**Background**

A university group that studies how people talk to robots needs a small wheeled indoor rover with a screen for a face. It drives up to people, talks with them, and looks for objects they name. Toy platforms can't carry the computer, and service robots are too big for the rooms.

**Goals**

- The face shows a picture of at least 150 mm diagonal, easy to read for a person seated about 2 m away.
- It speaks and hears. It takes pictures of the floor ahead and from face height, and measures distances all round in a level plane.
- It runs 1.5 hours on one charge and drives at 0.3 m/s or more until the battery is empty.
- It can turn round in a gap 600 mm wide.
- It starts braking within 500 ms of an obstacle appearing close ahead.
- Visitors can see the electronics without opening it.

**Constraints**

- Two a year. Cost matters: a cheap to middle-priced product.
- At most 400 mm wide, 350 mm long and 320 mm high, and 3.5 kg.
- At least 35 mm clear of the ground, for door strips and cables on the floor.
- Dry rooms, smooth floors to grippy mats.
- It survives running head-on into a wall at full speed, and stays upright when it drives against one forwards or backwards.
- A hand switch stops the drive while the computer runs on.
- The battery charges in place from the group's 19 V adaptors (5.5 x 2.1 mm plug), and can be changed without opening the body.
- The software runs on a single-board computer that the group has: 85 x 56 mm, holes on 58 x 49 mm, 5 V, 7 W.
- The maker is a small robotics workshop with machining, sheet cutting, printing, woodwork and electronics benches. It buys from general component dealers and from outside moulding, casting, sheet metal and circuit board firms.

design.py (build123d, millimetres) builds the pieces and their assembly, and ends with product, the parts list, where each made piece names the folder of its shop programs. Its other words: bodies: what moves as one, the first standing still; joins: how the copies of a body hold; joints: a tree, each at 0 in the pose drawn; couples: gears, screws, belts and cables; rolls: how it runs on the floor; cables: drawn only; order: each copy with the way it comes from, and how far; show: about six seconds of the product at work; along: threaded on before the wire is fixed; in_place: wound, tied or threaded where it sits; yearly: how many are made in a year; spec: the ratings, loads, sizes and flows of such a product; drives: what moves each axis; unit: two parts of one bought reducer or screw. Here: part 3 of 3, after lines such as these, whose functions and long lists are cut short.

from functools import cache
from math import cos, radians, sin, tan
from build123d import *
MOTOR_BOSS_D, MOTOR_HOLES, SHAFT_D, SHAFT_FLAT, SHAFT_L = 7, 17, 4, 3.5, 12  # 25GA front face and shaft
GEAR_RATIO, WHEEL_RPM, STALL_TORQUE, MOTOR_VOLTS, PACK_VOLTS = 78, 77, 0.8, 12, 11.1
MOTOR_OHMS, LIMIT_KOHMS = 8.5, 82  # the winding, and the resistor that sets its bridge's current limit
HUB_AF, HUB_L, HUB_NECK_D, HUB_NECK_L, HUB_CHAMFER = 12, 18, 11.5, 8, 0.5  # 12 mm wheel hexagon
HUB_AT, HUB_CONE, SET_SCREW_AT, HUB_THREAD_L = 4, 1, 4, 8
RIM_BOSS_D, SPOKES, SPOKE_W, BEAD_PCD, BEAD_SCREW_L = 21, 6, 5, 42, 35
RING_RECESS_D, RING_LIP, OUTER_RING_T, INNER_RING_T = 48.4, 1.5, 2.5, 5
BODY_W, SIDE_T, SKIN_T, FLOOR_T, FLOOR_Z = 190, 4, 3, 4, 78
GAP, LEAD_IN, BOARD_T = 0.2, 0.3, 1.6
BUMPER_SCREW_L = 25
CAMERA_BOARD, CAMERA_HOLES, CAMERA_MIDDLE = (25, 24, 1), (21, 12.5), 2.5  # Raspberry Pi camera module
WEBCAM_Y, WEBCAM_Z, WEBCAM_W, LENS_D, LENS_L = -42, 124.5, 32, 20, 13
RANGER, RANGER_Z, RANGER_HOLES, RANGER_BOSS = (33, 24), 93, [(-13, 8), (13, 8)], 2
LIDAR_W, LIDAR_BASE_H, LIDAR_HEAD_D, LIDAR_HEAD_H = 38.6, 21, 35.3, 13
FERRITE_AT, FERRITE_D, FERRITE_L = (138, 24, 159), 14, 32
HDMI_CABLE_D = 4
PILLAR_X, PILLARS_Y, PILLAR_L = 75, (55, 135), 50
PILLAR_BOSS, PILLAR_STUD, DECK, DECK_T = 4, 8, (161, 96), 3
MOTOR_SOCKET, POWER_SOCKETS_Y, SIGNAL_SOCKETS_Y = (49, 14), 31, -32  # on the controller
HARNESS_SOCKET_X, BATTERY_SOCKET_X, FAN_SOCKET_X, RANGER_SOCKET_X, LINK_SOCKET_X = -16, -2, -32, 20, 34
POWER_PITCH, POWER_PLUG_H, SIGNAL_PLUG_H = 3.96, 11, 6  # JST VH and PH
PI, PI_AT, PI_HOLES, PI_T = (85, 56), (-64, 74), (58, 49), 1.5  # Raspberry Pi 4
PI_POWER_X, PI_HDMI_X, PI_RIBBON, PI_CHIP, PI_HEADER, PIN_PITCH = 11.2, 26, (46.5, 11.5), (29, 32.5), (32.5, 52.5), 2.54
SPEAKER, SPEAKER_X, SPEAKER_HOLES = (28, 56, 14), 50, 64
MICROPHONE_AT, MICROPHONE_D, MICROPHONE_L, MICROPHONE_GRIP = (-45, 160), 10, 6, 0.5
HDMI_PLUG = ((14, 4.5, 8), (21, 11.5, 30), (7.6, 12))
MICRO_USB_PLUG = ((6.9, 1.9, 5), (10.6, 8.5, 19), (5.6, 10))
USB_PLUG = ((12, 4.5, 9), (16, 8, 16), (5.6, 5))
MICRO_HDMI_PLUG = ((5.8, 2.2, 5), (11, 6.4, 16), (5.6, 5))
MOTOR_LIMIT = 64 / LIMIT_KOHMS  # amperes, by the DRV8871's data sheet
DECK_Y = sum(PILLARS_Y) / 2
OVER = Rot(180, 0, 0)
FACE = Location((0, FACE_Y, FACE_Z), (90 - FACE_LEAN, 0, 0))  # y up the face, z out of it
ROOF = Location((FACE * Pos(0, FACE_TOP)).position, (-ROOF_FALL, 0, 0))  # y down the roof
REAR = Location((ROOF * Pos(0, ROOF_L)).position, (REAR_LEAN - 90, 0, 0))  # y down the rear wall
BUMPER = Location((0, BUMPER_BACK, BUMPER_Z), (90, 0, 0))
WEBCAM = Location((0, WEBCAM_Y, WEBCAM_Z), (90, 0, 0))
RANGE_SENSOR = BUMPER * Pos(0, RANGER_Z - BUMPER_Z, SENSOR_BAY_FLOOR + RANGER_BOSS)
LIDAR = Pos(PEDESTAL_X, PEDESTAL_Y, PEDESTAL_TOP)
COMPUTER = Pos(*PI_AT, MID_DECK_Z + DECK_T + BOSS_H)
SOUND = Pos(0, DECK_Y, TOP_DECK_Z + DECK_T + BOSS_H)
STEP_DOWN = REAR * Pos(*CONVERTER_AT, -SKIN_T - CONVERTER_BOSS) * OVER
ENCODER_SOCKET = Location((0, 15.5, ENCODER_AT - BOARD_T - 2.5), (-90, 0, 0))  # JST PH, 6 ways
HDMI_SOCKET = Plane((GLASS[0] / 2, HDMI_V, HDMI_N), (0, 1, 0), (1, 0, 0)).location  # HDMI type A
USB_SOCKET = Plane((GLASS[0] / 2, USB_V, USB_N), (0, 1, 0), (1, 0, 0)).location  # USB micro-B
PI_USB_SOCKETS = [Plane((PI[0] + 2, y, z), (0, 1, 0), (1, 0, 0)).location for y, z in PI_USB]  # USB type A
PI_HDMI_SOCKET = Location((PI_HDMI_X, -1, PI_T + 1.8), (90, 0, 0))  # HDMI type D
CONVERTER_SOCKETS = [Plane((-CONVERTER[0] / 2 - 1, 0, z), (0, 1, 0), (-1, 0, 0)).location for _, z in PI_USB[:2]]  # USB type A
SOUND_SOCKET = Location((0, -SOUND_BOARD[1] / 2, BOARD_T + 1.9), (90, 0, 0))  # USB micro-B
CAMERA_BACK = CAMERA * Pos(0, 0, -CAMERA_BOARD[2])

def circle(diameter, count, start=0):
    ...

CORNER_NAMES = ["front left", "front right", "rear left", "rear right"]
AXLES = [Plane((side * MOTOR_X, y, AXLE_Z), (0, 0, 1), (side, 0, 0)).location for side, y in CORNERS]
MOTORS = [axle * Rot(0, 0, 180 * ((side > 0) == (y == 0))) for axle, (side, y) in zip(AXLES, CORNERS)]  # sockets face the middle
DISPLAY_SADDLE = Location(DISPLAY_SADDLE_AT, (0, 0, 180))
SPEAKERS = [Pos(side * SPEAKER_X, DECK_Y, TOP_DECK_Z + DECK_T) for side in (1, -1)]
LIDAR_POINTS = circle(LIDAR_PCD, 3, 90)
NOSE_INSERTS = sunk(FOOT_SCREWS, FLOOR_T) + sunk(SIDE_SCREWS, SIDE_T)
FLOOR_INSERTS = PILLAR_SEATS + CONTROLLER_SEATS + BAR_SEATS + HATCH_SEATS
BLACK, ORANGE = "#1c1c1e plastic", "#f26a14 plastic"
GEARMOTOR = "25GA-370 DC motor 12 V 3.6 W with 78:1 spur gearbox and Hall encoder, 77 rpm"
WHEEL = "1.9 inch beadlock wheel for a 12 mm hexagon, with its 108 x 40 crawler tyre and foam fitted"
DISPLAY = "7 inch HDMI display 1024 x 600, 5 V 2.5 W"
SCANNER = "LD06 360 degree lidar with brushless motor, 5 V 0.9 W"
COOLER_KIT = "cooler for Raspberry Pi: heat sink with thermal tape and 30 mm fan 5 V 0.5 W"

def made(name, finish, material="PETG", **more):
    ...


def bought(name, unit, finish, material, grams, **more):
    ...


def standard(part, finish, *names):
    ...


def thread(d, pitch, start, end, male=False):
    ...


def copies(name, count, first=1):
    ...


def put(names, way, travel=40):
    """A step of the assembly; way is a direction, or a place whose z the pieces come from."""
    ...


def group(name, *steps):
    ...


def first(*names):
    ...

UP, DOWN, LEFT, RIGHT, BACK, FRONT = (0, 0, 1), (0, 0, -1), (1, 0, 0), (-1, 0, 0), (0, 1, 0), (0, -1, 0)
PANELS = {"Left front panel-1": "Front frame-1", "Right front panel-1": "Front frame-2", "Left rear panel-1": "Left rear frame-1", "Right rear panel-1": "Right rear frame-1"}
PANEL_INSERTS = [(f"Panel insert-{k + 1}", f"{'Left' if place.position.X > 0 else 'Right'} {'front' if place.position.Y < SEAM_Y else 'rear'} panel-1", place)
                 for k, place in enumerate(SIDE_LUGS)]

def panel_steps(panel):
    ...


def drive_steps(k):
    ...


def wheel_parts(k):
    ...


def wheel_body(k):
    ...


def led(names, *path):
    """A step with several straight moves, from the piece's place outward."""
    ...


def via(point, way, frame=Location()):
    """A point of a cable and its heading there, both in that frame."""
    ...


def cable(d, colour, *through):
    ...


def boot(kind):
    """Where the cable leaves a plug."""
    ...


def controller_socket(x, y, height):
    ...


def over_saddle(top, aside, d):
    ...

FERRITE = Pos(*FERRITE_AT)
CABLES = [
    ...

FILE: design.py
    cable(2.5, "grey", via((0, 0, -3), DOWN, RANGE_SENSOR), via((0, -20, RANGER_Z), BACK), via((44, 28, 94), (0.5, 1, 0)), via((51.5, 62, 93), BACK), via((51.5, 114, 96), BACK),
          via((34, 129, 106), (-1, 0.3, 0.2)), controller_socket(RANGER_SOCKET_X, SIGNAL_SOCKETS_Y, SIGNAL_PLUG_H)),
    # Cameras: USB below; above, a 300 mm flat ribbon, whose loop lets the face be laid down in front of the rover
    cable(3, "black", via(boot(USB_PLUG), UP, COMPUTER * PI_USB_SOCKETS[0]), via((58, 80, 137), (0, -0.4, -1)), via((40, 50, 123), (-0.7, -1, 0)),
          via((0, -18, WEBCAM_Z - 6), FRONT), via((0, -6, -4), UP, WEBCAM)),
    cable(0.3, "grey", via((0, CAMERA_MIDDLE - CAMERA_BOARD[1] / 2, -1.8), FRONT, CAMERA_BACK), via((-8, 10, 205), (-0.2, -0.4, -1)), via((-17, -10, 140), DOWN), via((-17, 1, 118), BACK),
          via((-17, 12, 145), UP), via((-17, 42, 177), BACK), via((-17, 72, 175), (0, 1, -0.3)), via((*PI_RIBBON, PI_T + 5.5), DOWN, COMPUTER)),
    # The display's two cables loop outside and come in by the front window
    cable(HDMI_CABLE_D, "black", via(boot(HDMI_PLUG), UP, FACE * HDMI_SOCKET), via((139, 17, 218), (0, 0.15, -1)), via((0, 0, FERRITE_L / 2), DOWN, FERRITE),
          via((0, 0, -FERRITE_L / 2), DOWN, FERRITE), via((123, 24, 129), RIGHT), via((105, 22, 144), (-0.6, 0, 1)), via((88, 21, 156), RIGHT),
          *over_saddle(DISPLAY_SADDLE, 2, HDMI_CABLE_D), via((-16, 28, 149), RIGHT), via(boot(MICRO_HDMI_PLUG), DOWN, COMPUTER * PI_HDMI_SOCKET)),
    cable(3.5, "black", via(boot(MICRO_USB_PLUG), UP, FACE * USB_SOCKET), via((127, 13, 199), (0, 0.4, -1)), via((112, 21, 176), (-1, 0.2, -0.6)),
          via((92, 26, 169), (-1, 0.3, -0.5)), *over_saddle(DISPLAY_SADDLE, -2, 3.5), via((44, 42, 152), (0, 1, -0.2)), via((67, 84, 143), BACK),
          via((65, 134, 144), BACK), via((72, 168, 130), (0, 1, -0.5)), via((54, 188, 120), RIGHT), via((36, 166, 122), (-0.3, -1, 0.2)), via((16, 153, 136), (-1, 0, 0.5)),
          via((-1, 172, 144), (-0.4, 1, 0)), via((-11, 194, 153), (0, 0.6, 1)), via(boot(USB_PLUG), DOWN, STEP_DOWN * CONVERTER_SOCKETS[0])),
    # Sound board, speakers and microphone, whose lead has slack for lifting the roof
    cable(3, "black", via(boot(USB_PLUG), UP, COMPUTER * PI_USB_SOCKETS[1]), via((60, 72, 166), (0, -1, 0.6)), via((48, 44, 180), (-0.7, -1, 0.3)),
          via((16, 24, 194), (-1, 0, 0.4)), via(boot(MICRO_USB_PLUG), DOWN, SOUND * SOUND_SOCKET)),
    *[cable(1.2, colour, via((-side * SPEAKER[0] / 2, 8 + shift, 10), (-side, 0, 0), speaker), via((side * 16, DECK_Y + 8 + shift, 211), (-side, 0, 0)),
            via((side * 9, 8 + shift, BOARD_T + 6), DOWN, SOUND)) for side, speaker in zip((1, -1), SPEAKERS) for shift, colour in ((1, "red"), (-1, "black"))],
    *[cable(1, colour, via((MICROPHONE_AT[0] + side, MICROPHONE_AT[1], -SKIN_T - MICROPHONE_L - 1), DOWN, ROOF), via((-34, 166 - side, 199), (1, -0.2, 0)),
            via((20, 152, 202 + side), FRONT), via((side + 2, 126, 212), (-0.3, -1, 0)), via((side, 19, BOARD_T + 6), DOWN, SOUND)) for side, colour in ((1, "red"), (-1, "black"))],
]

product = {
    "name": "Four-wheel rover with display face",
    "yearly": 2,
    "pieces": {
        **made("Floor", BLACK), **made("Nose", BLACK), **made("Face panel", BLACK), **made("Roof", BLACK), **made("Rear wall", BLACK),
        **made("Left front panel", BLACK), **made("Right front panel", BLACK), **made("Left rear panel", BLACK), **made("Right rear panel", BLACK),
        **made("Front frame", ORANGE), **made("Left rear frame", ORANGE), **made("Right rear frame", ORANGE),
        **made("Bumper", ORANGE), **made("Camera tab", ORANGE), **made("Camera cover", ORANGE), **made("Lidar pedestal", ORANGE),
        **made("Computer deck", BLACK), **made("Audio deck", BLACK), **made("Battery bar", BLACK), **made("Battery hatch", BLACK),
        **made("Motor mount", BLACK), **made("Display clamp", BLACK),
        **made("Battery pad", "black foam", "foam"), **made("Bay liner", "black foam", "foam"),
        **made("Controller board", "green", "FR4"),
        **bought("Hub", "brass wheel coupler, 4 mm bore to 12 mm hexagon, 18 long", "brass", "brass C360", 15,
                 threads=[thread(4, 0.7, (0, 0, HUB_L), (0, 0, HUB_L - HUB_THREAD_L)), thread(3, 0.5, (HUB_NECK_D / 2, 0, SET_SCREW_AT), (SHAFT_D / 2, 0, SET_SCREW_AT))]),
        **bought("Rim", WHEEL, BLACK, "PA6", 35),
        **bought("Outer bead ring", WHEEL, "dark grey anodised aluminium", "aluminium 6061-T6", 12),
        **bought("Inner bead ring", WHEEL, "dark grey anodised aluminium", "aluminium 6061-T6", 21,
                 threads=[thread(2.5, 0.45, (*at, 0), (*at, INNER_RING_T)) for at in circle(BEAD_PCD, SPOKES)]),
        **bought("Bead screw", WHEEL, "blackened steel", "steel", 1.5, threads=[thread(2.5, 0.45, (0, 0, 0), (0, 0, -BEAD_SCREW_L), male=True)]),
        **bought("Tyre", WHEEL, "black rubber", "rubber NR", 82),
        **bought("Tyre foam", WHEEL, "dark grey foam", "foam", 6),
        **bought("Gearmotor case", GEARMOTOR, "blackened steel", "steel", 66,
                 threads=[thread(3, 0.5, (0, y, 0), (0, y, -4.5)) for y in (MOTOR_HOLES / 2, -MOTOR_HOLES / 2)]),
        **bought("Gearmotor shaft", GEARMOTOR, "steel", "steel", 5),
        **bought("Gearmotor rotor", GEARMOTOR, "blackened steel", "steel", 20),
        **bought("Encoder board", GEARMOTOR, "dark green plastic", "FR4", 3),
        **bought("Encoder lamp", GEARMOTOR, "#30ff40 plastic", "PC", 0.1),
        **bought("Display", DISPLAY, "#0c0c10 plastic", "FR4", 160),
        **bought("Display panel", DISPLAY, "#2c3a78 plastic", "glass", 90),
        **bought("Upper camera", "Raspberry Pi camera module 2, 3.3 V", BLACK, "FR4", 3),
        **bought("Lower camera", "USB camera board 32 x 32 with wide lens, 5 V 0.8 W", BLACK, "FR4", 16),
        **bought("Range sensor", "VL53L5CX 8 x 8 time-of-flight sensor board, 3.3 V", BLACK, "FR4", 3),
        **bought("Lidar base", SCANNER, BLACK, "PC", 30, threads=[thread(2.5, 0.45, (*at, 0), (*at, 6)) for at in LIDAR_POINTS]),
        **bought("Lidar head", SCANNER, "#0c0c14 plastic", "PC", 12),
        **bought("Computer", "Raspberry Pi 4 with memory card, 5 V 7 W", "#1f7a3a plastic", "FR4", 46),
        **bought("Heat sink", COOLER_KIT, "aluminium", "aluminium 6063-T6", 10),
        **bought("Fan", COOLER_KIT, BLACK, "PBT-GF30", 6),
        **bought("Battery", "lithium-ion battery pack 3S 18650, 11.1 V 3.5 Ah, with 15 A protection board and thermistor", "blue plastic", "PVC", 160),
        **bought("Converter", "step-down converter module 12 V to 5.1 V 5 A, with two 3 A USB sockets", "#4f9a2a plastic", "FR4", 25),
        **bought("Charger", "lithium charger module 3S, 15 to 24 V in, 12.6 V 1.5 A out, with input fuse and diodes against reverse polarity and back-feed", "blue plastic", "FR4", 12),
        **bought("Sound board", "USB sound card module with 2 x 2 W amplifier, 5 V", "blue plastic", "FR4", 7),
        **bought("Speaker", "enclosed speaker 8 ohm 2 W", BLACK, "ABS", 18),
        **bought("Microphone", "electret microphone in 10 mm rubber holder", "black rubber", "rubber", 1),
        **bought("Fuse holder", "panel fuse holder 5 x 20 with push-on tabs and slow 5 A fuse", BLACK, "PA6", 6, threads=[thread(12, 1, (0, 0, 0), (0, 0, -11), male=True)]),
        **bought("HDMI plug", "HDMI type A plug, moulded on its cable", BLACK, "PVC", 9),
        **bought("Micro HDMI plug", "HDMI type D plug, moulded on its cable", BLACK, "PVC", 3),
        **bought("Micro USB plug", "USB micro-B plug, moulded on its cable", BLACK, "PVC", 2),
        **bought("USB plug", "USB type A plug, moulded on its cable", BLACK, "PVC", 4),
        **bought("Motor plug", "JST PHR-6 plug", "white plastic", "PA6", 0.4),
        **bought("USB C plug", "USB type C plug, moulded on its 3 A power lead", BLACK, "PVC", 3),
        **bought("Pack plug", "XT30 plug, female, 15 A", "yellow plastic", "PA6", 1),
        **bought("Pack socket", "XT30 panel socket, male, 15 A", "yellow plastic", "PA6", 2),
        **bought("Harness socket", "Mini-Fit Jr 5566 header, 2 x 2 ways, 8 A", "white plastic", "PA6", 2),
        **bought("Harness plug", "Mini-Fit Jr 5557 plug, 2 x 2 ways, 8 A", "white plastic", "PA6", 2),
        **bought("Motor lead tie", "cable tie 2.5 x 100", BLACK, "PA6", 0.1, flexible=True),
        **bought("Display lead tie", "cable tie 2.5 x 100", BLACK, "PA6", 0.1, flexible=True),
        **bought("Ferrite", "ferrite sleeve, moulded on the HDMI cable", BLACK, "ferrite", 12),
        **bought("Pillar", "brass hexagon spacer M3 x 50, male and female", "brass", "brass C360", 10,
                 threads=[thread(3, 0.5, (0, 0, 0), (0, 0, -PILLAR_STUD), male=True), thread(3, 0.5, (0, 0, PILLAR_L), (0, 0, PILLAR_L - PILLAR_STUD))]),
        **standard("SWITCH rocker", BLACK, "Main switch"),
        **standard("SWITCH rocker", "red plastic", "Motor stop switch"),
        **standard("JACK 5.5x2.1", "steel", "Charge socket"),
        **standard("ISO4035 M8x1", "zinc steel", "Socket nut"),
        **standard("ISO4035 M12x1", "zinc steel", "Fuse holder nut"),
        **standard("INSERT M3x6", "brass", "Panel insert", "Nose insert", "Bumper insert", "Mount insert", "Floor insert", "Pedestal insert"),
        **standard("INSERT M2.5x4", "brass", "Deck insert"),
        **standard("INSERT M2x3", "brass", "Tab insert"),
        **standard("ISO7380 M3x10", "blackened steel", "Floor screw", "Nose screw", "Mount screw"),
        **standard("ISO7380 M3x12", "blackened steel", "Face screw", "Bar screw"),
        **standard("ISO7380 M3x8", "blackened steel", "Roof screw", "Rear screw", "Controller screw", "Deck screw", "Pedestal screw", "Hatch screw"),
        **standard("ISO7380 M4x12", "blackened steel", "Wheel screw"),
        **standard("ISO7089 M4", "zinc steel", "Wheel washer"),
        **standard("ISO4026 M3x4", "blackened steel", "Set screw"),
        **standard("ISO10642 M3x10", "blackened steel", "Side screw"),
        **standard("ISO10642 M3x6", "zinc steel", "Motor screw"),
        **standard(f"ISO4762 M3x{BUMPER_SCREW_L}", "blackened steel", "Bumper screw"),
        **standard("ISO4762 M2x8", "zinc steel", "Tab screw"),
        **standard("ISO4762 M2.5x6", "zinc steel", "Computer screw"),
        **standard("ISO4762 M2.5x8", "zinc steel", "Lidar screw"),
        **standard("TAPPING 2.2x6.5", "blackened steel", "Camera screw", "Sensor screw", "Sound board screw", "Clamp screw", "Socket screw"),
        **standard("TAPPING 2.2x13", "zinc steel", "Cover screw"),
        **standard("TAPPING 2.9x9.5", "zinc steel", "Speaker screw", "Converter screw", "Charger screw"),
    },
    "bodies": {
        "frame": ["Floor-1"],
        **{f"{name} wheel": wheel_body(k) for k, name in enumerate(CORNER_NAMES)},
        **{f"{name} rotor": [f"Gearmotor rotor-{k + 1}"] for k, name in enumerate(CORNER_NAMES)},
        "lidar head": ["Lidar head-1"],
    },
    # Set screws and the screws of wheels and motors go in with threadlocker, which is not listed
    "joins": [
        *[[name, host, "press"] for name, host, _ in PANEL_INSERTS],
        *[[name, f"Motor mount-{k // 2 + 1}", "press"] for k, name in enumerate(copies("Mount insert", 8))],
        *[[name, host, "press"] for kind, count, host in (("Nose insert", 4, "Nose-1"), ("Bumper insert", 2, "Bumper-1"), ("Floor insert", len(FLOOR_INSERTS), "Floor-1"),
                                                          ("Pedestal insert", 2, "Lidar pedestal-1"), ("Deck insert", 4, "Computer deck-1"),
                                                          ("Tab insert", 2, "Camera tab-1"))
          for name in copies(kind, count)],
        *[[frame, panel, "glue"] for panel, frame in PANELS.items()],
        *[[name, "Floor-1", "glue"] for name in copies("Bay liner", 3)],
        ["Battery pad-1", "Battery bar-1", "glue"], ["Microphone-1", "Roof-1", "press"],
        ["Heat sink-1", "Computer-1", "glue"],  # by its thermal tape
        ["Main switch-1", "Rear wall-1", "snap"], ["Motor stop switch-1", "Rear wall-1", "snap"],  # their sprung side clips are not drawn
        *[[name, "Floor-1", "tie"] for name in copies("Motor lead tie", 4)], ["Display lead tie-1", "Computer deck-1", "tie"],
        ["Harness socket-1", "Controller board-1", "solder"],  # its pins are not drawn
        # Plugs are held by their contact springs and pull off by hand
        ["Pack plug-1", "Pack socket-1", "press"], ["Harness plug-1", "Harness socket-1", "press"],
        *[[name, "Converter-1", "press"] for name in copies("USB plug", 2, 5)],
        *[[f"Motor plug-{n}", f"Encoder board-{n}", "press"] for n in range(1, 5)],
        *[[name, "Computer-1", "press"] for name in copies("USB plug", 4) + ["Micro HDMI plug-1", "USB C plug-1"]],
        ["HDMI plug-1", "Display-1", "press"], ["Micro USB plug-1", "Display-1", "press"], ["Micro USB plug-2", "Sound board-1", "press"],
    ],
    "joints": [
        *[{"name": f"{name} {part}", "type": "hinge", "on": "frame", "moves": f"{name} {part}", "at": list(axle.position), "axis": [1, 0, 0]}
          for part in ("wheel", "rotor") for name, axle in zip(CORNER_NAMES, AXLES)],
        {"name": "lidar scan", "type": "hinge", "on": "frame", "moves": "lidar head", "at": list((LIDAR * Pos(0, 0, LIDAR_BASE_H)).position), "axis": [0, 0, 1]},
    ],
    "couples": [{"follows": f"{name} rotor", "drive": f"{name} wheel", "ratio": GEAR_RATIO, "between": [f"Gearmotor rotor-{k + 1}", f"Gearmotor shaft-{k + 1}"], "unit": True}
                for k, name in enumerate(CORNER_NAMES)],
    "drives": [
        *[{"joint": f"{name} wheel", "by": [f"Gearmotor case-{k + 1}", f"Gearmotor shaft-{k + 1}"], "rated": 0.2,
           "peak": round(STALL_TORQUE * MOTOR_LIMIT * MOTOR_OHMS / MOTOR_VOLTS, 2), "speed": round(6 * WHEEL_RPM * PACK_VOLTS / MOTOR_VOLTS), "brake": False}
          for k, name in enumerate(CORNER_NAMES)],
        {"joint": "lidar scan", "by": ["Lidar base-1", "Lidar head-1"], "rated": 0.002, "peak": 0.005, "speed": 3600, "brake": False},
    ],
    "rolls": {"along": [0, -1, 0], "wheels": [[f"{name} wheel", f"Tyre-{k + 1}"] for k, name in enumerate(CORNER_NAMES)]},

    # Rails
    #   Pack, 11.1 V (12.6 V full), 15 A protection: XT30 socket, the slow 5 A fuse beside it, controller J1 (JST VH, 10 A); from there by J2
    #     (Mini-Fit, 8 A) to the main switch (6 A) and back, all in 1.3 mm2 wire. 2 A in use, and 5.6 A for moments with every load at its limit.
    #   Charging, 12.6 V 1.5 A: the charger, fed through the charge socket by a 15 to 24 V adaptor, joins between fuse and main switch.
    #     Its diodes keep the socket dead, and block an adaptor of the wrong polarity.
    #   Motors, 3.1 A with all four at their limit: from the main switch through the motor stop switch, which cuts all four bridges, to J2.
    #   5.1 V, 5 A: the converter, fed from the main switch (2.3 A). By its USB sockets 0.5 A to the display, and 2.8 A at most to the computer (USB-C, 3 A).
    #   The computer's USB ports, 1.2 A in all: sound board 0.65 A, lidar 0.2 A, lower camera 0.16 A, serial converter 0.02 A.
    #   5 V, 0.25 A: a switching regulator on the controller (1 A, 0.15 W lost) behind a 0.35 A resettable fuse, for fan and microcontroller.
    #   3.3 V, 0.12 A of that: a linear regulator (0.2 W lost), for encoders, range sensor and tilt sensor.
    # Loads and inputs
    #   Each wheel motor: a DRV8871, which also brakes it and limits its 1.5 A stall current to 0.78 A (0.44 N m, 5 W); with its encoder on six cores to J4 to J7.
    #   The microcontroller cuts a wheel that is driven and stands still for 0.5 s, and all four at 10 degrees of tilt, when tyres start to climb a wall.
    #   Range sensor: I2C, four cores to J8. Tilt sensor: I2C, on the controller. Fan: J3 (JST XH).
    #   Computer to controller (J9) and to lidar, which has its own motor driver: each a USB lead with a serial converter in its plug.
    #   Lower camera and sound board: USB. Display: HDMI. Upper camera: ribbon. Speakers and microphone: sound board.
    # The keyed JST plugs at controller, sensors and sound board, the fuse holder's push-on receptacles and the sleeves over soldered tags are not drawn
    "cables": CABLES,
    "order": [
        first("Floor-1"), *[put(name, place, 10) for name, place in zip(copies("Floor insert", len(FLOOR_INSERTS)), FLOOR_INSERTS)],
        put(copies("Bay liner", 3), UP, 20), put("Fuse holder-1", DOWN), put("Fuse holder nut-1", UP),
        *[step for k, name in enumerate(CORNER_NAMES) for step in (drive_steps(k), put(f"@{name} drive", DOWN))],
        put(copies("Mount screw", 8), UP, 15),
        group("controller", first("Controller board-1"), put("Harness socket-1", UP, 20)), put("@controller", UP), put(copies("Controller screw", 4), UP, 15),
        # The motor leads are plugged into the controller and tied; their motor ends lie inside until the side panels stand
        {"put": copies("Motor lead tie", 4), "in_place": "tied"},
        # The pack's socket comes with its leads, which push onto the fuse holder and plug into the controller
        group("battery clamp", first("Battery bar-1"), put(["Battery pad-1", "Pack socket-1"], DOWN, 20), put(copies("Socket screw", 2), DOWN, 15)),
        put("@battery clamp", UP), put(copies("Bar screw", 4), UP, 15),
        group("bumper", first("Bumper-1"), put(copies("Bumper insert", 2), BUMPER * OVER, 10), put("Range sensor-1", BUMPER, 20), put(copies("Sensor screw", 2), BUMPER, 15)),
        group("nose", first("Nose-1"), *[put(name, place, 10) for name, place in zip(copies("Nose insert", 4), NOSE_INSERTS)],
              put("Lower camera-1", WEBCAM), put(copies("Camera screw", 4), WEBCAM, 25), put("@bumper", BUMPER), put(copies("Bumper screw", 2), BUMPER * OVER, 35)),
        put("@nose", UP, 80), put(copies("Nose screw", 2), DOWN, 15),
        put(copies("Pillar", 4), UP, 15),
        group("computer level", first("Computer deck-1"), put(copies("Deck insert", 4), UP, 10), put("Computer-1", UP), put(copies("Computer screw", 4), UP, 25),
              put(["Heat sink-1", "Fan-1"], UP), put(["Micro HDMI plug-1", "USB C plug-1"], FRONT, 20)),
        put("@computer level", UP), put(copies("USB plug", 3), LEFT, 20), put(copies("Pillar", 4, 5), UP, 15),
        *[step for panel in PANELS for step in (panel_steps(panel), put("@" + panel[:-2].lower(), UP, 150))],
        put(copies("Floor screw", 8), DOWN, 15), put("Side screw-1", LEFT, 15), put("Side screw-2", RIGHT, 15),
        # Each motor's plug is passed out through its panel's opening, and pushed into the encoder board under the floor
        *[put(f"Motor plug-{k + 1}", motor * ENCODER_SOCKET, 15) for k, motor in enumerate(MOTORS)],
        # The face is built lying on its front, with the ribbon latched in the camera; the ribbon's other end is latched in the computer from the open top
        group("tab", first("Camera tab-1"), put(copies("Tab insert", 2), FACE * OVER, 10)),
        group("face", first("Face panel-1"), put("@tab", FACE, 15), put(copies("Tab screw", 2), FACE * OVER, 15),
              put(["Display-1", "Display panel-1"], FACE * OVER, 30), put(copies("Display clamp", 2), FACE * OVER, 15), put(copies("Clamp screw", 4), FACE * OVER, 15),
              put("Upper camera-1", FACE * OVER, 20), put("Camera cover-1", FACE * OVER, 20), put(copies("Cover screw", 4), FACE * OVER, 20)),
        put("@face", FACE, 60), put(copies("Face screw", 4), FACE, 15),
        put(["HDMI plug-1", "Micro USB plug-1", "Ferrite-1"], LEFT), {"put": ["Display lead tie-1"], "in_place": "tied"},
        group("audio level", first("Audio deck-1"), put(["Sound board-1", *copies("Speaker", 2)], UP, 25), put(copies("Sound board screw", 4) + copies("Speaker screw", 4), UP, 20)),
        put("@audio level", UP, 90), put(copies("Deck screw", 4), UP, 15), led("Micro USB plug-2", (0, -7, 0), (0, 0, 20), (0, 20, 70)),
        # The lidar's lead is plugged in before the lidar is screwed down; its USB plug drops through pedestal and roof, and is plugged in by the left rear window
        group("scanner", first("Lidar pedestal-1"), put(copies("Pedestal insert", 2), ROOF * OVER, 10), put(["Lidar base-1", "Lidar head-1"], UP, 20),
              put(copies("Lidar screw", 3), DOWN, 60)),
        group("roof", first("Roof-1"), put("Microphone-1", ROOF * OVER, 15), put("@scanner", ROOF, 20), put(copies("Pedestal screw", 2), ROOF * OVER, 15)),
        led("@roof", [8 * v for v in ROOF.y_axis.direction], [80 * v for v in ROOF.z_axis.direction]), put(copies("Roof screw", 8), ROOF, 15),
        led("USB plug-4", (12, 0, 0), (0, 10, 0), (90, 0, 0)),
        # The rear wall is wired on the bench. Its harness plug and the two USB power leads are plugged in while it stands off
        group("rear wall", first("Rear wall-1"), put(["Main switch-1", "Motor stop switch-1", "Charge socket-1"], REAR), put("Socket nut-1", REAR * OVER),
              put(["Converter-1", "Charger-1"], STEP_DOWN), put(copies("Converter screw", 4) + copies("Charger screw", 4), STEP_DOWN, 25), put(copies("USB plug", 2, 5), RIGHT, 15)),
        led("Harness plug-1", (0, 0, 15), (0, 60, 0)), put("@rear wall", REAR, 80), put(copies("Rear screw", 4), REAR, 15),
        *[step for k, axle in enumerate(AXLES) for step in (put(wheel_parts(k), axle), put(f"Wheel washer-{k + 1}", axle, 30), put(f"Wheel screw-{k + 1}", axle, 40))],
        # The pack comes last: nothing is live until the rover is shut
        put("Battery-1", DOWN), put("Pack plug-1", DOWN), put("Battery hatch-1", DOWN, 20), put(copies("Hatch screw", 4), DOWN, 15),
    ],
    "show": [
        {"move": {"lidar scan": 720}, "seconds": 1, "steady": True},
        {"move": {"roll": 300, "lidar scan": 2160}, "seconds": 2},
        {"light": True, "move": {"lidar scan": 2880}, "seconds": 1, "steady": True},
        {"move": {"roll": 0, "lidar scan": 4320}, "seconds": 2},
    ],
    "spec": {"grams": 2800, "volts": PACK_VOLTS, "watts": 22, "run_hours": 1.5},
}
